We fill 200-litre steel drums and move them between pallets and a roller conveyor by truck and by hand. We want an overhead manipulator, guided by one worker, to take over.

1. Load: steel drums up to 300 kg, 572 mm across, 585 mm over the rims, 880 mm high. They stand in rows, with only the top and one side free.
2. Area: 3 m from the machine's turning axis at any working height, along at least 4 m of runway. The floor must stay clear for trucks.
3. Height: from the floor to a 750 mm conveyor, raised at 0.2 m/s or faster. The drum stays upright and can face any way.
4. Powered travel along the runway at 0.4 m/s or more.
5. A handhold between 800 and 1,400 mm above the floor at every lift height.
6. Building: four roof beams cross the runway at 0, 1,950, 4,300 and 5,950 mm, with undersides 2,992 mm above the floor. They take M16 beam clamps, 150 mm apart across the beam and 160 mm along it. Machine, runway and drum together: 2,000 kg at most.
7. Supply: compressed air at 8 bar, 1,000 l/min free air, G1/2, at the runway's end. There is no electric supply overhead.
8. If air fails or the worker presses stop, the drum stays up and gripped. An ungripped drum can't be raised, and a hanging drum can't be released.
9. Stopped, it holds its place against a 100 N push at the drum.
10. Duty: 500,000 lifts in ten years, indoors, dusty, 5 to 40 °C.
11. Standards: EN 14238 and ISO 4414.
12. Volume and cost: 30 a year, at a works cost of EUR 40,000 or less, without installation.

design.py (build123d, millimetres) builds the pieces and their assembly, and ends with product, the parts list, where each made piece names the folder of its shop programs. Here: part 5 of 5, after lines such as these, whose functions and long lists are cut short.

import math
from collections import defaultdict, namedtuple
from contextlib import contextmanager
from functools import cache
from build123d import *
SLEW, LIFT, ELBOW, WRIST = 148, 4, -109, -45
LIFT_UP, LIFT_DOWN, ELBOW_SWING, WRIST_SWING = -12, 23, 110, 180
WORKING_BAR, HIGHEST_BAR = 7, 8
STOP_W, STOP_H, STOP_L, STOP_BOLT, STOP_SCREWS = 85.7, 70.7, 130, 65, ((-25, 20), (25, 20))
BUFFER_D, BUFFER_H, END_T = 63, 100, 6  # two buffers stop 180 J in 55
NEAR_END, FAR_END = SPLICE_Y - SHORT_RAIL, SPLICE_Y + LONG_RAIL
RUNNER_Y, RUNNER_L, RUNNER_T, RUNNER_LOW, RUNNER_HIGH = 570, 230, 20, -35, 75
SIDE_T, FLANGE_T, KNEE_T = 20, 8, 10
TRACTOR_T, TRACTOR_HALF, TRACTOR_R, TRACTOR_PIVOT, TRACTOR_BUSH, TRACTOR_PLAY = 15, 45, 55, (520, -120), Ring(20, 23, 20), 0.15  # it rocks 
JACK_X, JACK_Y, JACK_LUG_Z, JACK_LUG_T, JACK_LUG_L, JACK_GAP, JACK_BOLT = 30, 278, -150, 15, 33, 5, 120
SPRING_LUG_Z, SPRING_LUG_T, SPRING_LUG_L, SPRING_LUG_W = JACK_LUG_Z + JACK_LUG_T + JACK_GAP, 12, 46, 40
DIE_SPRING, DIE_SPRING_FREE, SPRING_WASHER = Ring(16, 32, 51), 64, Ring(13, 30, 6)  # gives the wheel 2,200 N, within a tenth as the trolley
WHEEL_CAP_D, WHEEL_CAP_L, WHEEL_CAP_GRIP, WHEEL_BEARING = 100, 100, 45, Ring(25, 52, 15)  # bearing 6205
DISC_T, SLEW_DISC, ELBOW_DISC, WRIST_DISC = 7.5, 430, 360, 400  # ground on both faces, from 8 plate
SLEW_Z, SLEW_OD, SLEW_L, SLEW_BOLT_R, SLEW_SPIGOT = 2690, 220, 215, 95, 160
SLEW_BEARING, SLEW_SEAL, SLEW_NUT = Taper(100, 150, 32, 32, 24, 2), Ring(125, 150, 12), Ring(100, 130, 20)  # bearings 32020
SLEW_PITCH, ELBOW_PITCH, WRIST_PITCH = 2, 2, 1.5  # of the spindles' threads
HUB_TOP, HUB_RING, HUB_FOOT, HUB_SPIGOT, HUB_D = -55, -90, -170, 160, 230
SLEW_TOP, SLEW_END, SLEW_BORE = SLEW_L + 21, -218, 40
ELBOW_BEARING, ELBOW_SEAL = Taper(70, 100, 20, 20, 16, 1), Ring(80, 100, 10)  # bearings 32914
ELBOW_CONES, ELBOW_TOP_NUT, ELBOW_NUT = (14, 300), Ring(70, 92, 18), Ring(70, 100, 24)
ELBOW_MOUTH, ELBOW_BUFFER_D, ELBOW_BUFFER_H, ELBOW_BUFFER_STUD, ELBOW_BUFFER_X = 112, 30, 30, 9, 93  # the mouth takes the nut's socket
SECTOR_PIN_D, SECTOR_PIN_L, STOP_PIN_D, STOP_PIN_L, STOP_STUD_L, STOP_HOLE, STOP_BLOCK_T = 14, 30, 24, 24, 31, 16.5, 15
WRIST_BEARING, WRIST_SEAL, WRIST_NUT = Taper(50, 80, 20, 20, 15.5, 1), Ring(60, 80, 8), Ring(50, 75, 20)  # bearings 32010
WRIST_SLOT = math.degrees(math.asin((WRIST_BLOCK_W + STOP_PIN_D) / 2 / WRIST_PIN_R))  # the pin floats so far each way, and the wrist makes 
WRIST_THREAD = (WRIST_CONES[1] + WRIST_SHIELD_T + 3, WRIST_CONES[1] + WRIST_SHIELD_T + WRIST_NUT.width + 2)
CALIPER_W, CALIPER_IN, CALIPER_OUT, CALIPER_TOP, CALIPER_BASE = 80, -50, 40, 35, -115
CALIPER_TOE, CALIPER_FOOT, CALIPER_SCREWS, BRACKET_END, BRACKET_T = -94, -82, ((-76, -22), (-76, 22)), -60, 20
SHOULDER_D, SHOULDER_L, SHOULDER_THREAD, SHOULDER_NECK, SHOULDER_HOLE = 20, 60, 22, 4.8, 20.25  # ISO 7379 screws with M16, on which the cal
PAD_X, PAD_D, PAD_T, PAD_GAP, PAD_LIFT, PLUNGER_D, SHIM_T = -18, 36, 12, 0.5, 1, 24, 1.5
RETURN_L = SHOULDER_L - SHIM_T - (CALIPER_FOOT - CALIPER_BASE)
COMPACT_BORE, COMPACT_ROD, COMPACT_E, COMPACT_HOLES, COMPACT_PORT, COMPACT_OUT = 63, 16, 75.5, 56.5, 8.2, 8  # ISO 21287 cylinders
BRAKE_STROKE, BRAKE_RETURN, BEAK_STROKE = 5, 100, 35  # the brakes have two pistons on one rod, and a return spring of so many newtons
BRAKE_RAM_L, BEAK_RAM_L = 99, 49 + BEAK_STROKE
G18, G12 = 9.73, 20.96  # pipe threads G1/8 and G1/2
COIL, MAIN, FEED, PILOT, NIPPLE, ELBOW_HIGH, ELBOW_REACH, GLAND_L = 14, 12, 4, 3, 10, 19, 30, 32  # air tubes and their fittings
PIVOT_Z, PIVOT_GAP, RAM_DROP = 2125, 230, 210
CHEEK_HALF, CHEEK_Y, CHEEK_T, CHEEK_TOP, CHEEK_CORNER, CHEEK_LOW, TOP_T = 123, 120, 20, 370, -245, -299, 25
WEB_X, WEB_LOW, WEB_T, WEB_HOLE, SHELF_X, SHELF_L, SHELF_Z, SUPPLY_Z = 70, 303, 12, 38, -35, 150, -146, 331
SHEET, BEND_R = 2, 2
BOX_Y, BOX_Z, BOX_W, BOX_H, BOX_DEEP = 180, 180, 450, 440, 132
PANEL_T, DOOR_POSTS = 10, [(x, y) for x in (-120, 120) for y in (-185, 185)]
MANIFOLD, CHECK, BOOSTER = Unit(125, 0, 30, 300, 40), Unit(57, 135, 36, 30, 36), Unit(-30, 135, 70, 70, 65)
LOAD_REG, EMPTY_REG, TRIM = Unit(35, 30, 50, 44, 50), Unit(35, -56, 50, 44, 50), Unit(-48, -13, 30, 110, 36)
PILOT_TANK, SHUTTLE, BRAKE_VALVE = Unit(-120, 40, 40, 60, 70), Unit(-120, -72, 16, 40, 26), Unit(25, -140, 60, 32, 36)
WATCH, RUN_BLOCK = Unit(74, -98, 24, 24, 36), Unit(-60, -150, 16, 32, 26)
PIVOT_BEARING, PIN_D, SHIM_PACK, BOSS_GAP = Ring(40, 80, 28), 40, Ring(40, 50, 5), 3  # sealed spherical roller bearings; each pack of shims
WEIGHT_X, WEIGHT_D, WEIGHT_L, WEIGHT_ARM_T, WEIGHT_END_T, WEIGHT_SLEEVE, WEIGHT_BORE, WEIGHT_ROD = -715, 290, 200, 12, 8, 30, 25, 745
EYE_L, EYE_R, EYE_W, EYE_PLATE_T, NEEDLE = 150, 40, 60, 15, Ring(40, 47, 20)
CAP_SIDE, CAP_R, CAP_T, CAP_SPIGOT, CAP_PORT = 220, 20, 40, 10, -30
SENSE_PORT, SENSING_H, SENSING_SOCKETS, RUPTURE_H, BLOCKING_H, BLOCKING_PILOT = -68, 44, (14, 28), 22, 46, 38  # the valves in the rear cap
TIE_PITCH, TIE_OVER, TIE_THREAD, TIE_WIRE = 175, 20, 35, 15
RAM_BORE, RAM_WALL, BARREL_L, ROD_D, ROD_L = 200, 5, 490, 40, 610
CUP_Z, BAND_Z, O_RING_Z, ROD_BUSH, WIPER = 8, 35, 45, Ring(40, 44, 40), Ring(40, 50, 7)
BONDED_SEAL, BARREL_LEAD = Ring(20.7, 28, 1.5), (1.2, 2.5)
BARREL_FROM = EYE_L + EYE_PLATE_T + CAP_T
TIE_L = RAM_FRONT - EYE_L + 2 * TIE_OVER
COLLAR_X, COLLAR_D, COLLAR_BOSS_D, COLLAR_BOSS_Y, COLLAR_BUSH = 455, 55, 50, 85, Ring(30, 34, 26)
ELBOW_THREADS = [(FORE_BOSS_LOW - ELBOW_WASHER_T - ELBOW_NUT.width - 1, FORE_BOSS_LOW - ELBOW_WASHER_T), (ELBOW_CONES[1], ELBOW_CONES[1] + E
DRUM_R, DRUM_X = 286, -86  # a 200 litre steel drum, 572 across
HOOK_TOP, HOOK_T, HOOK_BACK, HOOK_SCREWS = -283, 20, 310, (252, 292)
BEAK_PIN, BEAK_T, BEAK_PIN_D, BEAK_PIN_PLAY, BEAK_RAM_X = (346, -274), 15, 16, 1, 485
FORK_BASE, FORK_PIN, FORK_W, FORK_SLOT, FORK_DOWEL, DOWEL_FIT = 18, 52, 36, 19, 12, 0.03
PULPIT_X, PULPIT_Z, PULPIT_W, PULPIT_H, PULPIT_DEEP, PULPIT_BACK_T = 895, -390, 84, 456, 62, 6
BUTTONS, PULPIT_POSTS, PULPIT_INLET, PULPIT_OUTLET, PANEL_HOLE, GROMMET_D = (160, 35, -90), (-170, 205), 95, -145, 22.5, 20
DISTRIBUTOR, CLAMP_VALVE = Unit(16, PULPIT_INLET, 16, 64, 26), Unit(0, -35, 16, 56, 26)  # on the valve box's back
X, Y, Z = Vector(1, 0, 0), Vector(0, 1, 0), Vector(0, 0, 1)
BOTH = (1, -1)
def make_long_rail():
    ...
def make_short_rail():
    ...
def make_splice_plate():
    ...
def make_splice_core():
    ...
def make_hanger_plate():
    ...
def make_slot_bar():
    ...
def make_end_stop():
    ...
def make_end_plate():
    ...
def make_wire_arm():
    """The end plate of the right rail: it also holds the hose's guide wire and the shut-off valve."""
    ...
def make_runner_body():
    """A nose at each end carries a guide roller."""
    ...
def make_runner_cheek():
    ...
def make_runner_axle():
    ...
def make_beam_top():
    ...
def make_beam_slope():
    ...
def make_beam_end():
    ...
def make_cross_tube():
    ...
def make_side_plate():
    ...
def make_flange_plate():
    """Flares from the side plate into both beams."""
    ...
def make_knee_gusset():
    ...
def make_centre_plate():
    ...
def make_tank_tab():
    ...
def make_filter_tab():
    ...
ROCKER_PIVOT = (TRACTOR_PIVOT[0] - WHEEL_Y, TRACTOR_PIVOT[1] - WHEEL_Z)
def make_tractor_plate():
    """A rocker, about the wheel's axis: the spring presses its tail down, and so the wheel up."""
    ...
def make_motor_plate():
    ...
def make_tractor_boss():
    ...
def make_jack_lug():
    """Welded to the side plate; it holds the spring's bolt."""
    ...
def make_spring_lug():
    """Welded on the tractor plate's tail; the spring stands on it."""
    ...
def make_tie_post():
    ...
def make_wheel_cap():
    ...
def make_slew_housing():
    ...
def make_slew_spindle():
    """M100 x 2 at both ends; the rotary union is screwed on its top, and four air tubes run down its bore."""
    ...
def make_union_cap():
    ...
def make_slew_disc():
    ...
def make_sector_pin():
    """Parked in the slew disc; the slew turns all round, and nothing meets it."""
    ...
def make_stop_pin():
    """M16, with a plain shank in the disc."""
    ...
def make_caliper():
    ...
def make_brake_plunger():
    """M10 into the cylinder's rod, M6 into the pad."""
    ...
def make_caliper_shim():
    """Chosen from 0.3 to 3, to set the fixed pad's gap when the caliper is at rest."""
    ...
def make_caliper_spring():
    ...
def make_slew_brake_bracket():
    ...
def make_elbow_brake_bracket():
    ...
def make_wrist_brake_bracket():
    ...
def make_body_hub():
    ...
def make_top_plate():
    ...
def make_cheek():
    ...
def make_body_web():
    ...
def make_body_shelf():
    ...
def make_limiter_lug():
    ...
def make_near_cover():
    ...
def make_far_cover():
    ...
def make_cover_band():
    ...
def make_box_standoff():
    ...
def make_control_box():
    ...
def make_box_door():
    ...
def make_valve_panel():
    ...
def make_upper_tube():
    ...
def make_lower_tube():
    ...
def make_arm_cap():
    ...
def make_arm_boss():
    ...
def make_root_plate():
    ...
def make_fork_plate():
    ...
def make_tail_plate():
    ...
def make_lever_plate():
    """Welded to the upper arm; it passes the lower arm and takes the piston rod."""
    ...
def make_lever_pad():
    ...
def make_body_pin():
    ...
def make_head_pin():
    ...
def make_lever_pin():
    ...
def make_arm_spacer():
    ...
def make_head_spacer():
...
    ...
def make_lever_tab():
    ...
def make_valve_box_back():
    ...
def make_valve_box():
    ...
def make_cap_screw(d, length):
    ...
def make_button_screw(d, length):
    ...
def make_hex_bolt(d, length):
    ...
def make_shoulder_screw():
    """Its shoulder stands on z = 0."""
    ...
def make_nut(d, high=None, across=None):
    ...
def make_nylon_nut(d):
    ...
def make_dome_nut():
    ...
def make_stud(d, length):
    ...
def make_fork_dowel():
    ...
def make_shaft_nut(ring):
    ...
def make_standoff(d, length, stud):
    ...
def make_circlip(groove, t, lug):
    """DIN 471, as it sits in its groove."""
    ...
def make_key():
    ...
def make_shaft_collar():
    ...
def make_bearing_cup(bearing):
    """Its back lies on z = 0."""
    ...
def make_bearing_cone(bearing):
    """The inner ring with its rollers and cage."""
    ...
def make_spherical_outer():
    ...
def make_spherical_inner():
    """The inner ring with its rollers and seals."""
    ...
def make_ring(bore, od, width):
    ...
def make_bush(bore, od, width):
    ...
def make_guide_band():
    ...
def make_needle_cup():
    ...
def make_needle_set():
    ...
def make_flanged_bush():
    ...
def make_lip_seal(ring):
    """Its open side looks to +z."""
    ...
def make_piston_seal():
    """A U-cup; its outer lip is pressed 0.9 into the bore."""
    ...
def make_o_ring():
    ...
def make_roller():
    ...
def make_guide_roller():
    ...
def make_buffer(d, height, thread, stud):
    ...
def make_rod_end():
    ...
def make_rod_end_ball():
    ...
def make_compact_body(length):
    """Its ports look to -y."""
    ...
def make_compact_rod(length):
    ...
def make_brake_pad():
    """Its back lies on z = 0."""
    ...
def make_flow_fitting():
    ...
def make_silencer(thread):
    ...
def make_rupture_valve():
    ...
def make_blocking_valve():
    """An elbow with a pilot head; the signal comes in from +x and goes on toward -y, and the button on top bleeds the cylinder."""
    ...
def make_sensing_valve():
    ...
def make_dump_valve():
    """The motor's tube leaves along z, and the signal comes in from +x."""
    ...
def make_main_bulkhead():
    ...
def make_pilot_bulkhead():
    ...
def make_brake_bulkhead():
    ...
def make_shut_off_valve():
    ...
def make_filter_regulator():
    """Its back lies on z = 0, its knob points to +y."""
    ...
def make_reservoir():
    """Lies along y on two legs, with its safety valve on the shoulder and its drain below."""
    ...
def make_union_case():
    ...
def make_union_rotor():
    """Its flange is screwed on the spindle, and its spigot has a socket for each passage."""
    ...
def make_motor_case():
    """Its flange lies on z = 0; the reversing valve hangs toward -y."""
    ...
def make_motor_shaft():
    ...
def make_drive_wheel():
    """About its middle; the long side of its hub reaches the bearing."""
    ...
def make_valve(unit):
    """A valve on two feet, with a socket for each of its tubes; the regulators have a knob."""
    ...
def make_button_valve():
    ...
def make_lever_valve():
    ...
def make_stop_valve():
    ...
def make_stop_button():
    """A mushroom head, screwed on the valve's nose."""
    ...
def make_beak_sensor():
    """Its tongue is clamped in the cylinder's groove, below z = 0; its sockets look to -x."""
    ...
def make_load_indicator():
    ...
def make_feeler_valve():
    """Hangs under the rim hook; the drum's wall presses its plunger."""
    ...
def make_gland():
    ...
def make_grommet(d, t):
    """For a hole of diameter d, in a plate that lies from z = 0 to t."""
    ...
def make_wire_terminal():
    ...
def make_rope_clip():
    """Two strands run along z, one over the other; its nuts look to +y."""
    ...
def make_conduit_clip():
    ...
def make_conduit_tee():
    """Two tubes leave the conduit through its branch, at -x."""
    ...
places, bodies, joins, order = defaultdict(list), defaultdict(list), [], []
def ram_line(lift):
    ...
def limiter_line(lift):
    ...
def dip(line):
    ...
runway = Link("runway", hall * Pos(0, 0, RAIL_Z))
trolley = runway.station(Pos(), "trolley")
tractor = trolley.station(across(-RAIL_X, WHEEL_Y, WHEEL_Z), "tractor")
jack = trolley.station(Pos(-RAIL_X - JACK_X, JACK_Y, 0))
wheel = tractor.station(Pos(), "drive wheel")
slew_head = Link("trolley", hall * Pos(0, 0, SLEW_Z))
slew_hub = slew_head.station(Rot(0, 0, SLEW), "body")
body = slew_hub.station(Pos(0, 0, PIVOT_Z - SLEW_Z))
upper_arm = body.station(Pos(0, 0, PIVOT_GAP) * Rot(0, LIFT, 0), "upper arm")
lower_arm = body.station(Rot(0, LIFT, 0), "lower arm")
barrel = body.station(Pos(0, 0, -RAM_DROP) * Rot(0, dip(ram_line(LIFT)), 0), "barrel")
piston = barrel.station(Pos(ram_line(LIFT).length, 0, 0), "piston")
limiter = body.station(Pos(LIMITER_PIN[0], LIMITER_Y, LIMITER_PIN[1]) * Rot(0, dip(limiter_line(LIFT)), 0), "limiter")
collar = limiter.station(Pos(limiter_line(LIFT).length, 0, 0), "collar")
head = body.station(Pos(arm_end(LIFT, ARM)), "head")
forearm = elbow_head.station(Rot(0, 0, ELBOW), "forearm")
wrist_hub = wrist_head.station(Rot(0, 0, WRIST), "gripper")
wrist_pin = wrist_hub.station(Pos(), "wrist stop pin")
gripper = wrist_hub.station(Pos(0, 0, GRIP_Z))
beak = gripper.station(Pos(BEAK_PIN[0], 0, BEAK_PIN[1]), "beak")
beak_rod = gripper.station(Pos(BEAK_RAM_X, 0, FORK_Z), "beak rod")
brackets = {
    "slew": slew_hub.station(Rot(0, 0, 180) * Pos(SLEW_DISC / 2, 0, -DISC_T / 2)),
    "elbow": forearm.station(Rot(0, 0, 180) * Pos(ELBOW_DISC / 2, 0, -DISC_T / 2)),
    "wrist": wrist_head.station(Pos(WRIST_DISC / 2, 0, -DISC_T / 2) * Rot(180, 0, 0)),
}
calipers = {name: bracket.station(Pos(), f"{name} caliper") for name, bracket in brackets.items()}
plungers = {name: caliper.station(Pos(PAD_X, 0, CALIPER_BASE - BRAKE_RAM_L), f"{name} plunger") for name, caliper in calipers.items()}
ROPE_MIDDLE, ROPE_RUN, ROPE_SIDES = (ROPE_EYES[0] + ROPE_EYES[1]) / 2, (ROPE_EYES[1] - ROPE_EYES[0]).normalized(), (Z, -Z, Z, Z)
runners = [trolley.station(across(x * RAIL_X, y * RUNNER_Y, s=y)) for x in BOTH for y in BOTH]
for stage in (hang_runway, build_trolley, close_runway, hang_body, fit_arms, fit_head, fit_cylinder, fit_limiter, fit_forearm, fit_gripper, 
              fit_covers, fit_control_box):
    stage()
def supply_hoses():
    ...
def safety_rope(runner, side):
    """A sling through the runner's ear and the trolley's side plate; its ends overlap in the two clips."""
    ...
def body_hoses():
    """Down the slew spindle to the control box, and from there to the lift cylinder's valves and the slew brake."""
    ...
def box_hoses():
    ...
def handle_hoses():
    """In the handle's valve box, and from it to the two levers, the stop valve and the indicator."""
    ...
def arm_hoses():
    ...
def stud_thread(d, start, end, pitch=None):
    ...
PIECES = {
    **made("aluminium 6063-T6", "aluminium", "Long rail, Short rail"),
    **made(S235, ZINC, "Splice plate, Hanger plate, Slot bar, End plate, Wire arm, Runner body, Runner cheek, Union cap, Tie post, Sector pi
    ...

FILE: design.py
CUT_THREADS = {
    "Sector pin": [stud_thread(8, 2.5, 18)],
    "Stop pin": [stud_thread(16, DISC_T + 2, STOP_STUD_L)],
    "Slew spindle": [stud_thread(SLEW_NUT.bore, *ends, SLEW_PITCH) for ends in ((SLEW_END, HUB_FOOT - TOP_T), (SLEW_L, SLEW_TOP))],
    "Elbow spindle": [stud_thread(ELBOW_NUT.bore, *ends, ELBOW_PITCH) for ends in ELBOW_THREADS],
    "Wrist spindle": [stud_thread(WRIST_NUT.bore, *WRIST_THREAD, WRIST_PITCH)],
    "Tie rod": [stud_thread(16, 0, TIE_THREAD), stud_thread(16, TIE_L - TIE_THREAD, TIE_L)],
}
for piece, threads in CUT_THREADS.items():
    PIECES[piece]["threads"] = threads


# Motion


def joint(name, kind, on, moves, axis, limits=None, at=(0, 0, 0), **more):
    return {"name": name, "type": kind, "on": on.body, "moves": moves.body, "at": moves.point(*at), "axis": moves.way(axis), **({"range": limits} if limits else {}), **more}


def over_lift(measure):
    """How far something that follows the lift moves, each way from the pose."""
    return sorted(measure(lift) - measure(LIFT) for lift in (LIFT_UP, LIFT_DOWN))


def piston_area(rod=0, bore=COMPACT_BORE):
    return math.pi * (bore**2 - rod**2) / 4


def by_air(area, spring=0, lever=1):
    """What a piston gives at the working pressure, and at the highest."""
    return {word: math.floor((bar / 10 * area - spring) * lever / 10) * 10 for word, bar in (("rated", WORKING_BAR), ("peak", HIGHEST_BAR))}


def stop(name, at, *between):
    return {"joint": name, "at": at, "between": list(between)}


def spring(copy, start, end):
    """Each end is a link and a point on it."""
    return {"copy": copy, **{word: [link.body, link.point(*point)] for word, (link, point) in (("from", start), ("to", end))}}


RUNNER_END = RUNNER_Y + RUNNER_L / 2 + STOP_L + BUFFER_H
TRAVEL = [NEAR_END + RUNNER_END, FAR_END - RUNNER_END]
LIFT_RANGE, ELBOW_RANGE = over_lift(lambda lift: lift), [-ELBOW_SWING - ELBOW, ELBOW_SWING - ELBOW]
RAM_RANGE, COLLAR_RANGE = over_lift(lambda lift: ram_line(lift).length), over_lift(lambda lift: limiter_line(lift).length)
WRIST_RANGE = [-WRIST_SWING - WRIST, WRIST_SWING - WRIST]
BRAKES = {"slew": 1, "elbow": 2, "wrist": 3}
PAD_TRAVEL = PAD_LIFT + PAD_GAP
ROCKER_SWING = math.degrees(math.atan(JACK_GAP / (TRACTOR_PIVOT[0] - JACK_Y + SPRING_LUG_W / 2)))  # the wheel follows the rail by 5 each way

if __name__ == "__main__":
    assembly = Compound(children=[
        *[place * make_long_rail() for place in places["Long rail"]],  # Long rail
        *[place * make_slot_bar() for place in places["Slot bar"]],  # Slot bar
        *[place * make_splice_core() for place in places["Splice core"]],  # Splice core
        *[place * make_short_rail() for place in places["Short rail"]],  # Short rail
        *[place * make_splice_plate() for place in places["Splice plate"]],  # Splice plate
        *[place * make_hanger_plate() for place in places["Hanger plate"]],  # Hanger plate
        *[place * make_centre_plate() for place in places["Centre plate"]],  # Centre plate
        *[place * make_cross_tube() for place in places["Cross tube"]],  # Cross tube
        *[place * make_beam_top() for place in places["Beam top"]],  # Beam top
        *[place * make_beam_slope() for place in places["Beam slope"]],  # Beam slope
        *[place * make_beam_end() for place in places["Beam end"]],  # Beam end
        *[place * make_knee_gusset() for place in places["Knee gusset"]],  # Knee gusset
        *[place * make_side_plate() for place in places["Side plate"]],  # Side plate
        *[place * make_flange_plate() for place in places["Flange plate"]],  # Flange plate
        *[place * make_filter_tab() for place in places["Filter tab"]],  # Filter tab
        *[place * make_tank_tab() for place in places["Tank tab"]],  # Tank tab
        *[place * make_jack_lug() for place in places["Jack lug"]],  # Jack lug
        *[place * make_slew_housing() for place in places["Slew housing"]],  # Slew housing
        *[place * make_bearing_cup(SLEW_BEARING) for place in places["Bearing 32020 cup"]],  # Bearing 32020 cup
        *[place * make_bearing_cone(SLEW_BEARING) for place in places["Bearing 32020 cone"]],  # Bearing 32020 cone
        *[place * make_lip_seal(SLEW_SEAL) for place in places["Slew seal"]],  # Slew seal
        *[place * make_slew_disc() for place in places["Slew disc"]],  # Slew disc
        *[place * make_sector_pin() for place in places["Sector pin"]],  # Sector pin
        *[place * make_slew_spindle() for place in places["Slew spindle"]],  # Slew spindle
        *[place * make_shaft_nut(SLEW_NUT) for place in places["Shaft nut M100"]],  # Shaft nut M100
        *[place * make_union_cap() for place in places["Union cap"]],  # Union cap
        *[place * make_union_case() for place in places["Rotary union"]],  # Rotary union
        *[place * make_union_rotor() for place in places["Rotary union rotor"]],  # Rotary union rotor
        *[place * make_runner_body() for place in places["Runner body"]],  # Runner body
        *[place * make_guide_roller() for place in places["Guide roller"]],  # Guide roller
        *[place * make_runner_axle() for place in places["Runner axle"]],  # Runner axle
        *[place * make_roller() for place in places["Roller"]],  # Roller
        *[place * make_circlip(19, 1.2, 4) for place in places["Circlip 20"]],  # Circlip 20
        *[place * make_runner_cheek() for place in places["Runner cheek"]],  # Runner cheek
        *[place * make_rope_clip() for place in places["Rope clip"]],  # Rope clip
        *[place * make_motor_plate() for place in places["Motor plate"]],  # Motor plate
        *[place * make_motor_case() for place in places["Tractor motor"]],  # Tractor motor
        *[place * make_motor_shaft() for place in places["Tractor motor shaft"]],  # Tractor motor shaft
        *[place * make_key() for place in places["Wheel key"]],  # Wheel key
        *[place * make_drive_wheel() for place in places["Drive wheel"]],  # Drive wheel
        *[place * make_tie_post() for place in places["Tie post"]],  # Tie post
        *[place * make_tractor_plate() for place in places["Tractor plate"]],  # Tractor plate
        *[place * make_ring(33.7, WHEEL_BEARING.od, WHEEL_BEARING.width) for place in places["Wheel bearing outer ring"]],  # Wheel bearing outer ring
        *[place * make_ring(WHEEL_BEARING.bore, 33.6, WHEEL_BEARING.width) for place in places["Wheel bearing inner ring"]],  # Wheel bearing inner ring
        *[place * make_wheel_cap() for place in places["Wheel cap"]],  # Wheel cap
        *[place * make_tractor_boss() for place in places["Tractor boss"]],  # Tractor boss

        *[place * make_spring_lug() for place in places["Spring lug"]],  # Spring lug
        *[place * make_bush(*TRACTOR_BUSH) for place in places["Tractor bush"]],  # Tractor bush
        *[place * make_shoulder_screw() for place in places["Shoulder screw"]],  # Shoulder screw
        *[place * make_ring(*DIE_SPRING) for place in places["Tractor spring"]],  # Tractor spring
        *[place * make_ring(*SPRING_WASHER) for place in places["Spring washer"]],  # Spring washer
        *[place * make_nut(12, 6) for place in places["Thin nut M12"]],  # Thin nut M12
        *[place * make_grommet(GROMMET_D, KNEE_T) for place in places["Grommet 20x10"]],  # Grommet 20x10
        *[place * make_reservoir() for place in places["Reservoir"]],  # Reservoir
        *[place * make_dump_valve() for place in places["Dump valve"]],  # Dump valve
        *[place * make_filter_regulator() for place in places["Filter regulator"]],  # Filter regulator
        *[place * make_end_stop() for place in places["End stop"]],  # End stop
        *[place * make_buffer(BUFFER_D, BUFFER_H, 10, 28) for place in places["Buffer"]],  # Buffer
        *[place * make_wire_arm() for place in places["Wire arm"]],  # Wire arm
        *[place * make_end_plate() for place in places["End plate"]],  # End plate
        *[place * make_wire_terminal() for place in places["Wire terminal"]],  # Wire terminal
        *[place * make_shut_off_valve() for place in places["Shut-off valve"]],  # Shut-off valve
        *[place * make_nut(G12, 5, 27) for place in places["Pipe nut G1/2"]],  # Pipe nut G1/2
        *[place * make_top_plate() for place in places["Top plate"]],  # Top plate
        *[place * make_body_hub() for place in places["Body hub"]],  # Body hub
        *[place * make_slew_brake_bracket() for place in places["Slew brake bracket"]],  # Slew brake bracket
        *[place * make_cheek() for place in places["Cheek"]],  # Cheek
        *[place * make_body_web() for place in places["Body web"]],  # Body web
        *[place * make_body_shelf() for place in places["Body shelf"]],  # Body shelf
        *[place * make_limiter_lug() for place in places["Limiter lug"]],  # Limiter lug
        *[place * make_grommet(WEB_HOLE, WEB_T) for place in places["Grommet 38x12"]],  # Grommet 38x12
        *[place * make_caliper() for place in places["Caliper"]],  # Caliper
        *[place * make_compact_body(BRAKE_RAM_L) for place in places["Brake cylinder"]],  # Brake cylinder
        *[place * make_compact_rod(BRAKE_RAM_L) for place in places["Brake cylinder rod"]],  # Brake cylinder rod
        *[place * make_brake_plunger() for place in places["Brake plunger"]],  # Brake plunger
        *[place * make_flow_fitting() for place in places["Flow fitting"]],  # Flow fitting
        *[place * make_silencer(G18) for place in places["Silencer G1/8"]],  # Silencer G1/8
        *[place * make_brake_pad() for place in places["Brake pad"]],  # Brake pad
        *[place * make_caliper_shim() for place in places["Caliper shim"]],  # Caliper shim
        *[place * make_caliper_spring() for place in places["Caliper spring"]],  # Caliper spring
        *[place * make_upper_tube() for place in places["Upper tube"]],  # Upper tube
        *[place * make_arm_cap() for place in places["Arm cap"]],  # Arm cap
        *[place * make_arm_boss() for place in places["Arm boss"]],  # Arm boss
        *[place * make_root_plate() for place in places["Root plate"]],  # Root plate
        *[place * make_fork_plate() for place in places["Fork plate"]],  # Fork plate
        *[place * make_lever_pad() for place in places["Lever pad"]],  # Lever pad
        *[place * make_lever_plate() for place in places["Lever plate"]],  # Lever plate
        *[place * make_spherical_outer() for place in places["Pivot bearing outer ring"]],  # Pivot bearing outer ring
        *[place * make_spherical_inner() for place in places["Pivot bearing inner ring"]],  # Pivot bearing inner ring
        *[place * make_arm_spacer() for place in places["Arm spacer"]],  # Arm spacer
        *[place * make_head_spacer() for place in places["Head spacer"]],  # Head spacer
        *[place * make_ring(*SHIM_PACK) for place in places["Shim pack"]],  # Shim pack
        *[place * make_body_pin() for place in places["Body pin"]],  # Body pin
        *[place * make_end_washer() for place in places["End washer"]],  # End washer
        *[place * make_lower_tube() for place in places["Lower tube"]],  # Lower tube
        *[place * make_tail_plate() for place in places["Tail plate"]],  # Tail plate
        *[place * make_collar_boss() for place in places["Collar boss"]],  # Collar boss
        *[place * make_flanged_bush() for place in places["Collar bush"]],  # Collar bush
        *[place * make_conduit_clip() for place in places["Conduit clip"]],  # Conduit clip
        *[place * make_conduit_tee() for place in places["Conduit tee"]],  # Conduit tee
        *[place * make_elbow_housing() for place in places["Elbow housing"]],  # Elbow housing
        *[place * make_head_rib() for place in places["Head rib"]],  # Head rib
        *[place * make_head_plate() for place in places["Head plate"]],  # Head plate
        *[place * make_head_back() for place in places["Head back"]],  # Head back
        *[place * make_head_boss() for place in places["Head boss"]],  # Head boss
        *[place * make_bearing_cup(ELBOW_BEARING) for place in places["Bearing 32914 cup"]],  # Bearing 32914 cup
        *[place * make_bearing_cone(ELBOW_BEARING) for place in places["Bearing 32914 cone"]],  # Bearing 32914 cone
        *[place * make_lip_seal(ELBOW_SEAL) for place in places["Elbow seal"]],  # Elbow seal
        *[place * make_elbow_disc() for place in places["Elbow disc"]],  # Elbow disc
        *[place * make_stop_pin() for place in places["Stop pin"]],  # Stop pin
        *[place * make_elbow_spindle() for place in places["Elbow spindle"]],  # Elbow spindle
        *[place * make_shaft_nut(ELBOW_TOP_NUT) for place in places["Shaft nut M70"]],  # Shaft nut M70
        *[place * make_elbow_cap() for place in places["Elbow cap"]],  # Elbow cap
        *[place * make_head_pin() for place in places["Head pin"]],  # Head pin
        *[place * make_piston() for place in places["Piston"]],  # Piston
        *[place * make_piston_seal() for place in places["Piston seal"]],  # Piston seal
        *[place * make_guide_band() for place in places["Guide band"]],  # Guide band
        *[place * make_piston_rod() for place in places["Piston rod"]],  # Piston rod
        *[place * make_ring(*BONDED_SEAL) for place in places["Bonded seal"]],  # Bonded seal
        *[place * make_rear_cap() for place in places["Rear cap"]],  # Rear cap
        *[place * make_o_ring() for place in places["Cap O-ring"]],  # Cap O-ring
        *[place * make_sensing_valve() for place in places["Load sensing valve"]],  # Load sensing valve
        *[place * make_rupture_valve() for place in places["Rupture valve"]],  # Rupture valve
        *[place * make_blocking_valve() for place in places["Blocking valve"]],  # Blocking valve
        *[place * make_front_cap() for place in places["Front cap"]],  # Front cap
        *[place * make_silencer(G12) for place in places["Silencer G1/2"]],  # Silencer G1/2
        *[place * make_bush(*ROD_BUSH) for place in places["Rod bush"]],  # Rod bush
        *[place * make_lip_seal(WIPER) for place in places["Rod wiper"]],  # Rod wiper
        *[place * make_eye_plate() for place in places["Eye plate"]],  # Eye plate
        *[place * make_cylinder_eye() for place in places["Cylinder eye"]],  # Cylinder eye
        *[place * make_needle_cup() for place in places["Needle bearing cup"]],  # Needle bearing cup
        *[place * make_needle_set() for place in places["Needle bearing needles"]],  # Needle bearing needles
        *[place * make_barrel() for place in places["Barrel"]],  # Barrel
        *[place * make_tie_rod() for place in places["Tie rod"]],  # Tie rod
        *[place * make_stud(20, 70) for place in places["Stud M20x70"]],  # Stud M20x70
        *[place * make_rear_sleeve() for place in places["Rear sleeve"]],  # Rear sleeve
        *[place * make_front_sleeve() for place in places["Front sleeve"]],  # Front sleeve
        *[place * make_lever_pin() for place in places["Lever pin"]],  # Lever pin
        *[place * make_limiter_rod() for place in places["Limiter rod"]],  # Limiter rod
        *[place * make_limiter_collar() for place in places["Limiter collar"]],  # Limiter collar
        *[place * make_nut(20) for place in places["Jam nut M20"]],  # Jam nut M20
        *[place * make_dome_nut() for place in places["Dome nut M20"]],  # Dome nut M20
        *[place * make_rod_end() for place in places["Rod end"]],  # Rod end
        *[place * make_rod_end_ball() for place in places["Rod end ball"]],  # Rod end ball
        *[place * make_circlip(28.6, 1.5, 5) for place in places["Circlip 30"]],  # Circlip 30
        *[place * make_limiter_pin() for place in places["Limiter pin"]],  # Limiter pin
        *[place * make_forearm_tube() for place in places["Forearm tube"]],  # Forearm tube
        *[place * make_forearm_boss() for place in places["Forearm boss"]],  # Forearm boss
        *[place * make_wrist_housing() for place in places["Wrist housing"]],  # Wrist housing
        *[place * make_stop_block() for place in places["Stop block"]],  # Stop block
        *[place * make_buffer(ELBOW_BUFFER_D, ELBOW_BUFFER_H, 8, ELBOW_BUFFER_STUD) for place in places["Elbow buffer"]],  # Elbow buffer
        *[place * make_wrist_stop() for place in places["Wrist stop"]],  # Wrist stop
        *[place * make_elbow_brake_bracket() for place in places["Elbow brake bracket"]],  # Elbow brake bracket
        *[place * make_wrist_brake_bracket() for place in places["Wrist brake bracket"]],  # Wrist brake bracket
        *[place * make_bearing_cup(WRIST_BEARING) for place in places["Bearing 32010 cup"]],  # Bearing 32010 cup
        *[place * make_bearing_cone(WRIST_BEARING) for place in places["Bearing 32010 cone"]],  # Bearing 32010 cone
        *[place * make_lip_seal(WRIST_SEAL) for place in places["Wrist seal"]],  # Wrist seal
        *[place * make_elbow_washer() for place in places["Elbow washer"]],  # Elbow washer
        *[place * make_shaft_nut(ELBOW_NUT) for place in places["Clamp nut M70"]],  # Clamp nut M70
        *[place * make_post() for place in places["Post"]],  # Post
        *[place * make_post_sleeve() for place in places["Post sleeve"]],  # Post sleeve
        *[place * make_handle_pad() for place in places["Handle pad"]],  # Handle pad
        *[place * make_post_cap() for place in places["Post cap"]],  # Post cap
        *[place * make_foot_flange() for place in places["Foot flange"]],  # Foot flange
        *[place * make_foot_skirt() for place in places["Foot skirt"]],  # Foot skirt
        *[place * make_clamp_back() for place in places["Clamp back"]],  # Clamp back
        *[place * make_clamp_floor() for place in places["Clamp floor"]],  # Clamp floor
        *[place * make_heel_stop() for place in places["Heel stop"]],  # Heel stop
        *[place * make_clamp_side() for place in places["Clamp side"]],  # Clamp side
        *[place * make_compact_body(BEAK_RAM_L) for place in places["Beak cylinder"]],  # Beak cylinder
        *[place * make_compact_rod(BEAK_RAM_L) for place in places["Beak cylinder rod"]],  # Beak cylinder rod
        *[place * make_beak_sensor() for place in places["Beak sensor"]],  # Beak sensor
        *[place * make_beak_fork() for place in places["Beak fork"]],  # Beak fork
        *[place * make_beak() for place in places["Beak"]],  # Beak
        *[place * make_bush(BEAK_PIN_D, BEAK_PIN_D + 2, BEAK_T) for place in places["Beak bush"]],  # Beak bush
        *[place * make_fork_dowel() for place in places["Fork dowel"]],  # Fork dowel
        *[place * make_beak_pin() for place in places["Beak pin"]],  # Beak pin
        *[place * make_beak_sleeve() for place in places["Beak sleeve"]],  # Beak sleeve
        *[place * make_jaw_frame() for place in places["Jaw frame"]],  # Jaw frame
        *[place * make_circlip(15.2, 1, 3.7) for place in places["Circlip 16"]],  # Circlip 16
        *[place * make_rim_hook() for place in places["Rim hook"]],  # Rim hook
        *[place * make_feeler_valve() for place in places["Feeler valve"]],  # Feeler valve
        *[place * make_jaw_cheek() for place in places["Jaw cheek"]],  # Jaw cheek
        *[place * make_jaw_packer() for place in places["Jaw packer"]],  # Jaw packer
        *[place * make_jaw_shim() for place in places["Jaw shim"]],  # Jaw shim
        *[place * make_foot_block() for place in places["Foot block"]],  # Foot block
        *[place * make_cradle_web() for place in places["Cradle web"]],  # Cradle web
        *[place * make_cradle_stem() for place in places["Cradle stem"]],  # Cradle stem
        *[place * make_cradle_band() for place in places["Cradle band"]],  # Cradle band
        *[place * make_cradle_pad() for place in places["Cradle pad"]],  # Cradle pad
        *[place * make_shaft_collar() for place in places["Shaft collar"]],  # Shaft collar
        *[place * make_valve_box() for place in places["Valve box"]],  # Valve box
        *[place * make_gland() for place in places["Conduit gland"]],  # Conduit gland
        *[place * make_nut(25, 6, 32) for place in places["Gland nut M25"]],  # Gland nut M25
        *[place * make_button_valve() for place in places["Latching button valve"]],  # Latching button valve
        *[place * make_button_valve() for place in places["Button valve"]],  # Button valve
        *[place * make_nut(22, 5, 27) for place in places["Bezel nut M22"]],  # Bezel nut M22
        *[place * make_handle_arm() for place in places["Handle arm"]],  # Handle arm
        *[place * make_handle_flange() for place in places["Handle flange"]],  # Handle flange
        *[place * make_handle_column() for place in places["Handle column"]],  # Handle column
        *[place * make_handle_cap() for place in places["Handle cap"]],  # Handle cap
        *[place * make_handle_loop() for place in places["Handle loop"]],  # Handle loop
        *[place * make_lever_tab() for place in places["Lever tab"]],  # Lever tab
        *[place * make_valve_box_back() for place in places["Valve box back"]],  # Valve box back
        *[place * make_load_indicator() for place in places["Load indicator"]],  # Load indicator
        *[place * make_grommet(GROMMET_D, PULPIT_BACK_T) for place in places["Grommet 20x6"]],  # Grommet 20x6
        *[place * make_valve(DISTRIBUTOR) for place in places["Air distributor"]],  # Air distributor
        *[place * make_valve(CLAMP_VALVE) for place in places["Clamp valve"]],  # Clamp valve
        *[place * make_standoff(5, PULPIT_DEEP - SHEET, 6) for place in places["Standoff M5x60"]],  # Standoff M5x60
        *[place * make_lever_valve() for place in places["Travel lever valve"]],  # Travel lever valve
        *[place * make_lever_valve() for place in places["Lift lever valve"]],  # Lift lever valve
        *[place * make_stop_valve() for place in places["Stop valve"]],  # Stop valve
        *[place * make_stop_button() for place in places["Stop button"]],  # Stop button
        *[place * make_gripper_beam() for place in places["Gripper beam"]],  # Gripper beam
        *[place * make_corner_gusset() for place in places["Corner gusset"]],  # Corner gusset
        *[place * make_wrist_disc() for place in places["Wrist disc"]],  # Wrist disc
        *[place * make_clevis_top() for place in places["Clevis top"]],  # Clevis top
        *[place * make_clevis_side() for place in places["Clevis side"]],  # Clevis side
        *[place * make_wrist_hub() for place in places["Wrist hub"]],  # Wrist hub
        *[place * make_hub_rib() for place in places["Hub rib"]],  # Hub rib
        *[place * make_levelling_pin() for place in places["Levelling pin"]],  # Levelling pin
        *[place * make_wrist_spindle() for place in places["Wrist spindle"]],  # Wrist spindle
        *[place * make_wrist_shield() for place in places["Wrist shield"]],  # Wrist shield
        *[place * make_shaft_nut(WRIST_NUT) for place in places["Shaft nut M50"]],  # Shaft nut M50
        *[place * make_middle_weight() for place in places["Middle weight"]],  # Middle weight
        *[place * make_stud(24, WEIGHT_ROD) for place in places["Weight rod"]],  # Weight rod
        *[place * make_weight_arm() for place in places["Weight arm"]],  # Weight arm
        *[place * make_outer_weight() for place in places["Outer weight"]],  # Outer weight
        *[place * make_weight_end_plate() for place in places["Weight end plate"]],  # Weight end plate
        *[place * make_weight_sleeve() for place in places["Weight sleeve"]],  # Weight sleeve
        *[place * make_near_cover() for place in places["Near cover"]],  # Near cover
        *[place * make_cover_band() for place in places["Cover band"]],  # Cover band
        *[place * make_far_cover() for place in places["Far cover"]],  # Far cover
        *[place * make_box_standoff() for place in places["Box standoff"]],  # Box standoff
        *[place * make_control_box() for place in places["Control box"]],  # Control box
        *[place * make_main_bulkhead() for place in places["Main bulkhead"]],  # Main bulkhead
        *[place * make_brake_bulkhead() for place in places["Brake bulkhead"]],  # Brake bulkhead
        *[place * make_pilot_bulkhead() for place in places["Pilot bulkhead"]],  # Pilot bulkhead
        *[place * make_nut(G18, 4, 14) for place in places["Pipe nut G1/8"]],  # Pipe nut G1/8
        *[place * make_valve_panel() for place in places["Valve panel"]],  # Valve panel
        *[place * make_valve(MANIFOLD) for place in places["Air manifold"]],  # Air manifold
        *[place * make_valve(BOOSTER) for place in places["Volume booster"]],  # Volume booster
        *[place * make_valve(CHECK) for place in places["Check valve"]],  # Check valve
        *[place * make_valve(LOAD_REG) for place in places["Load regulator"]],  # Load regulator
        *[place * make_valve(EMPTY_REG) for place in places["No-load regulator"]],  # No-load regulator
        *[place * make_valve(TRIM) for place in places["Trim valve"]],  # Trim valve
        *[place * make_valve(PILOT_TANK) for place in places["Pilot reservoir"]],  # Pilot reservoir
        *[place * make_valve(SHUTTLE) for place in places["Shuttle valve"]],  # Shuttle valve
        *[place * make_valve(WATCH) for place in places["Supply watch valve"]],  # Supply watch valve
        *[place * make_valve(RUN_BLOCK) for place in places["Run distributor"]],  # Run distributor
        *[place * make_valve(BRAKE_VALVE) for place in places["Brake valve"]],  # Brake valve
        *[place * make_standoff(6, BOX_DEEP - SHEET - PANEL_T, 10) for place in places["Standoff M6x120"]],  # Standoff M6x120
        *[place * make_box_door() for place in places["Box door"]],  # Box door
        *[place * make_button_screw(5, 10) for place in places["Button screw M5x10"]],  # Button screw M5x10
        *[place * make_button_screw(5, 12) for place in places["Button screw M5x12"]],  # Button screw M5x12
        *[place * make_button_screw(6, 12) for place in places["Button screw M6x12"]],  # Button screw M6x12
        *[place * make_button_screw(10, 20) for place in places["Button screw M10x20"]],  # Button screw M10x20
        *[place * make_button_screw(10, 25) for place in places["Button screw M10x25"]],  # Button screw M10x25
        *[place * make_button_screw(10, 35) for place in places["Button screw M10x35"]],  # Button screw M10x35
        *[place * make_cap_screw(5, 10) for place in places["Cap screw M5x10"]],  # Cap screw M5x10
        *[place * make_cap_screw(5, 12) for place in places["Cap screw M5x12"]],  # Cap screw M5x12
        *[place * make_cap_screw(5, 16) for place in places["Cap screw M5x16"]],  # Cap screw M5x16
        *[place * make_cap_screw(5, 30) for place in places["Cap screw M5x30"]],  # Cap screw M5x30
        *[place * make_cap_screw(6, 16) for place in places["Cap screw M6x16"]],  # Cap screw M6x16
        *[place * make_cap_screw(6, 20) for place in places["Cap screw M6x20"]],  # Cap screw M6x20
        *[place * make_cap_screw(6, 25) for place in places["Cap screw M6x25"]],  # Cap screw M6x25
        *[place * make_cap_screw(6, 55) for place in places["Cap screw M6x55"]],  # Cap screw M6x55
        *[place * make_cap_screw(6, 110) for place in places["Cap screw M6x110"]],  # Cap screw M6x110
        *[place * make_cap_screw(8, 16) for place in places["Cap screw M8x16"]],  # Cap screw M8x16
        *[place * make_cap_screw(8, 20) for place in places["Cap screw M8x20"]],  # Cap screw M8x20
        *[place * make_cap_screw(8, 25) for place in places["Cap screw M8x25"]],  # Cap screw M8x25
        *[place * make_cap_screw(8, 30) for place in places["Cap screw M8x30"]],  # Cap screw M8x30
        *[place * make_cap_screw(8, 60) for place in places["Cap screw M8x60"]],  # Cap screw M8x60
        *[place * make_cap_screw(8, 80) for place in places["Cap screw M8x80"]],  # Cap screw M8x80
        *[place * make_cap_screw(10, 30) for place in places["Cap screw M10x30"]],  # Cap screw M10x30
        *[place * make_cap_screw(10, 40) for place in places["Cap screw M10x40"]],  # Cap screw M10x40
        *[place * make_cap_screw(10, 65) for place in places["Cap screw M10x65"]],  # Cap screw M10x65
        *[place * make_cap_screw(10, 120) for place in places["Cap screw M10x120"]],  # Cap screw M10x120
        *[place * make_cap_screw(12, 25) for place in places["Cap screw M12x25"]],  # Cap screw M12x25
        *[place * make_cap_screw(16, 55) for place in places["Cap screw M16x55"]],  # Cap screw M16x55
        *[place * make_cap_screw(20, 50) for place in places["Cap screw M20x50"]],  # Cap screw M20x50
        *[place * make_cap_screw(20, 55) for place in places["Cap screw M20x55"]],  # Cap screw M20x55
        *[place * make_hex_bolt(8, 50) for place in places["Hex bolt M8x50"]],  # Hex bolt M8x50
        *[place * make_hex_bolt(10, 130) for place in places["Hex bolt M10x130"]],  # Hex bolt M10x130
        *[place * make_hex_bolt(12, 35) for place in places["Hex bolt M12x35"]],  # Hex bolt M12x35
        *[place * make_hex_bolt(12, 45) for place in places["Hex bolt M12x45"]],  # Hex bolt M12x45
        *[place * make_hex_bolt(12, 50) for place in places["Hex bolt M12x50"]],  # Hex bolt M12x50
        *[place * make_hex_bolt(12, 120) for place in places["Hex bolt M12x120"]],  # Hex bolt M12x120
        *[place * make_hex_bolt(20, 65) for place in places["Hex bolt M20x65"]],  # Hex bolt M20x65
        *[place * make_nylon_nut(8) for place in places["Lock nut M8"]],  # Lock nut M8
        *[place * make_nylon_nut(10) for place in places["Lock nut M10"]],  # Lock nut M10
        *[place * make_nylon_nut(12) for place in places["Lock nut M12"]],  # Lock nut M12
        *[place * make_nylon_nut(16) for place in places["Lock nut M16"]],  # Lock nut M16
        *[place * make_nylon_nut(20) for place in places["Lock nut M20"]],  # Lock nut M20
        *[place * make_nylon_nut(24) for place in places["Lock nut M24"]],  # Lock nut M24
        *[place * make_nut(8) for place in places["Nut M8"]],  # Nut M8
        *[place * make_nut(12) for place in places["Nut M12"]],  # Nut M12
        *[place * make_nut(16) for place in places["Nut M16"]],  # Nut M16
    ])

    product = {
        "name": "Overhead drum handling manipulator, 300 kg",
        "yearly": 30,
        "pieces": PIECES,
        "bodies": dict(bodies),
        "joins": joins,  # welds are MAG fillets of 0.7 wall, and full butt welds at the trolley's mitres and both ends of the forearm's tube; their beads aren't drawn
        # The gripper's tilt on its levelling pin, the cradle's reach and the rim hook's place are set once with screws and locked, so they are no joints
        "joints": [
            joint("travel", "slide", runway, trolley, Y, TRAVEL),
            joint("tractor", "hinge", trolley, tractor, Z, [-ROCKER_SWING, ROCKER_SWING], (*ROCKER_PIVOT, -SHOULDER_L / 2)),
            joint("drive wheel", "hinge", tractor, wheel, Z),
            joint("slew", "hinge", trolley, slew_hub, Z),
            joint("lift", "hinge", body, upper_arm, Y, LIFT_RANGE),
            joint("head", "hinge", upper_arm, head, -Y, LIFT_RANGE, (0, 0, PIVOT_GAP)),
            joint("lower arm", "hinge", body, lower_arm, Y, LIFT_RANGE),
            joint("barrel", "hinge", body, barrel, Y, over_lift(lambda lift: dip(ram_line(lift)))),
            joint("lift cylinder", "slide", barrel, piston, X, RAM_RANGE),
            joint("limiter", "hinge", body, limiter, Y, over_lift(lambda lift: dip(limiter_line(lift)))),
            joint("collar", "slide", limiter, collar, X, COLLAR_RANGE),
            joint("elbow", "hinge", head, forearm, Z, ELBOW_RANGE),
            joint("wrist", "hinge", forearm, wrist_hub, Z, WRIST_RANGE),
            joint("wrist stop pin", "hinge", wrist_hub, wrist_pin, Z, [-WRIST_SLOT, WRIST_SLOT]),  # it slides in the disc's arc slot
            joint("beak", "hinge", gripper, beak, Y, [0, BEAK_SWING]),
            joint("beak rod", "slide", gripper, beak_rod, Z, [-BEAK_STROKE, 0]),
            *[joint(f"{name} caliper", "slide", brackets[name], calipers[name], Z, [-PAD_GAP, 0], (CALIPER_SCREWS[0][0], 0, CALIPER_FOOT)) for name in BRAKES],
            *[joint(f"{name} brake", "slide", calipers[name], plungers[name], Z, [0, PAD_TRAVEL], (0, 0, BRAKE_RAM_L), after={f"{name} caliper": -PAD_GAP}) for name in BRAKES],
        ],
        "loops": [
            {"between": ["lower arm", "head"], "at": head.point(0, 0, 0), "axis": head.way(Y)},
            {"between": ["piston", "upper arm"], "at": piston.point(0, 0, 0), "axis": piston.way(Y)},
            {"between": ["collar", "lower arm"], "at": lower_arm.point(COLLAR_X, 0, 0), "axis": collar.way(Y)},
            {"between": ["beak", "beak rod"], "type": "slot", "at": beak_rod.point(0, 0, FORK_PIN), "axis": beak.way(Y), "along": beak.way(X)},
        ],
        "couples": [{"follows": "drive wheel", "drive": "travel", "friction": True, "between": ["Drive wheel-1", "Long rail-2"]}],  # and the short rail, beyond the splice
        "followers": [{"joint": "wrist stop pin", "between": ["Stop pin-3", "Wrist stop-1"], "pushed": True}],
        "stops": [
            stop("travel", TRAVEL[0], "Runner body-2", "Buffer-1"),
            stop("travel", TRAVEL[1], "Runner body-1", "Buffer-2"),
            stop("tractor", ROCKER_SWING, "Spring lug-1", "Jack lug-1"),
            *[stop("collar", at, "Limiter collar-1", f"Jam nut M20-{k}") for k, at in enumerate(COLLAR_RANGE, 1)],
            *[stop("elbow", at, f"Elbow buffer-{k}", f"Stop pin-{k}") for k, at in zip((2, 1), ELBOW_RANGE)],
            *[stop("wrist stop pin", s * WRIST_SLOT, "Stop pin-3", "Wrist disc-1") for s in BOTH],  # the wrist ends where its stop has pushed the pin so far
            stop("beak", BEAK_SWING, "Beak cylinder rod-1", "Beak cylinder-1"),  # shut, the piston stands at the other end of its stroke
            *[stop(f"{name} caliper", 0, f"Caliper-{k}", f"Caliper shim-{k}") for name, k in BRAKES.items()],
            *[stop(f"{name} caliper", -PAD_GAP, f"Brake pad-{2 * k}", f"{name.title()} disc-1") for name, k in BRAKES.items()],
            *[stop(f"{name} brake", 0, f"Brake cylinder rod-{k}", f"Brake cylinder-{k}") for name, k in BRAKES.items()],
            *[stop(f"{name} brake", PAD_TRAVEL, f"Brake pad-{2 * k - 1}", f"{name.title()} disc-1") for name, k in BRAKES.items()],
        ],
        "springs": [
            spring("Tractor spring-1", *[(link, (0, 0, SPRING_LUG_Z + SPRING_LUG_T + z)) for link, z in ((jack, DIE_SPRING.width), (jack.station(Pos(), "tractor"), 0))]),
            *[spring(f"Caliper spring-{2 * k - 1 + n}", (brackets[name], (x, y, CALIPER_BASE - RETURN_L)), (calipers[name], (x, y, CALIPER_BASE)))
              for name, k in BRAKES.items() for n, (x, y) in enumerate(CALIPER_SCREWS)],
        ],
        # The lift's cylinder follows the worker's hand, and the brakes and the beak are on or off: none is run to a position
        "drives": [
            {"joint": "travel", "by": ["Tractor motor-1", "Tractor motor shaft-1"], "rated": 440, "peak": 590, "speed": 500},
            {"joint": "lift cylinder", "by": ["Barrel-1", "Piston-1"], **by_air(piston_area(bore=RAM_BORE)), "speed": 70},
            {"joint": "beak", "by": ["Beak cylinder-1", "Beak cylinder rod-1"], **by_air(piston_area(COMPACT_ROD), lever=BEAK_REACH_OPEN / 1000), "speed": 15},
            *[{"joint": f"{name} brake", "by": [f"Brake cylinder-{k}", f"Brake cylinder rod-{k}"], **by_air(piston_area() + piston_area(COMPACT_ROD), BRAKE_RETURN), "speed": 20}
              for name, k in BRAKES.items()],
        ],
        "tools": [{"on": "Rim hook-1", "at": gripper.point(DRUM_X + DRUM_R, 0, HOOK_TOP), "payload_kg": 300}],
        "carries": [{"on": ["Rim hook-1"], "newtons": 2943}],

        # The machine has no electrics. It needs 7 bar at the filter regulator for its rated load, and 8 at the inlet for the 900 l/min of full lifting speed:
        #   supply: shut-off valve, yellow coil, filter regulator, check valve and reservoir, rotary union, tube down the slew spindle, manifold
        #   run signal: manifold, watch valve (open over 5 bar), stop valve, the handle's distributor, and from there to the blocking valve and the tractor's dump valve
        #   lift: check valve, volume booster, blocking valve and rupture valve on the rear cap; the booster copies the pressure that is shut in the pilot reservoir
        #   lift lever: it fills or bleeds the pilot reservoir through the trim valve's throttles, 0.5 bar/s, up to the load regulator's 6.5 bar (300 kg takes 6.2); let go, the pressure stays
        #     the raise signal passes the beak sensor (beak home) and the feeler valve (drum on the hook); the shuttle valve keeps the pilot at no-load pressure or above
        #   beak: the middle button shuts it; the lowest opens it, with air that the sensing valve on the rear cap gives only once the drum is set down
        #   brakes: the latching top button holds them off, through the brake valve; springs then lift both pads clear
        #   travel: reservoir, dump valve, the motor's reversing valve, piloted from the travel lever by two tubes through the rotary union; the dump valve's air also holds the motor's brake open
        #   stop button, lost supply or a torn signal tube: the run signal vents, the cylinder is shut in, the motor dumped, the brakes come on, and the beak stays shut
        # The reservoir is emptied at its drain, and the cylinder at the blocking valve's button. The tubes in the two conduits are drawn only where they leave them
        "cables": [*supply_hoses(), *map(safety_rope, runners, ROPE_SIDES), *body_hoses(), *box_hoses(), *handle_hoses(), *arm_hoses()],
        "order": order,
        "show": [
            {"move": {"beak": BEAK_SWING, "wrist": 30}, "seconds": 1},
            {"move": {"beak": 0}, "seconds": 0.5},
            {"move": {"lift cylinder": RAM_RANGE[1]}, "seconds": 1.5},
            {"move": {"travel": -1000, "slew": 55, "elbow": 70, "wrist": -45}, "seconds": 2.5},
            {"move": {"lift cylinder": 0}, "seconds": 1.5},
            {"move": {"beak": BEAK_SWING}, "seconds": 0.5},
        ],
        "stands": False,
        "mounted": [f"Hanger plate-{k + 1}" for k in range(len(places["Hanger plate"]))],
        "spec": {
            "grams": 1400000,
            "flows": [{"of": "air", "bar": HIGHEST_BAR, "in": barrel.point(EYE_L + EYE_PLATE_T + CAP_T / 2, -CAP_SIDE / 2 - RUPTURE_H - ELBOW_HIGH, CAP_PORT + ELBOW_REACH - 3),
                       "out": barrel.point(BARREL_FROM + 2 * CAP_SPIGOT, 0, 0), "bore": 8}],
        },
    }
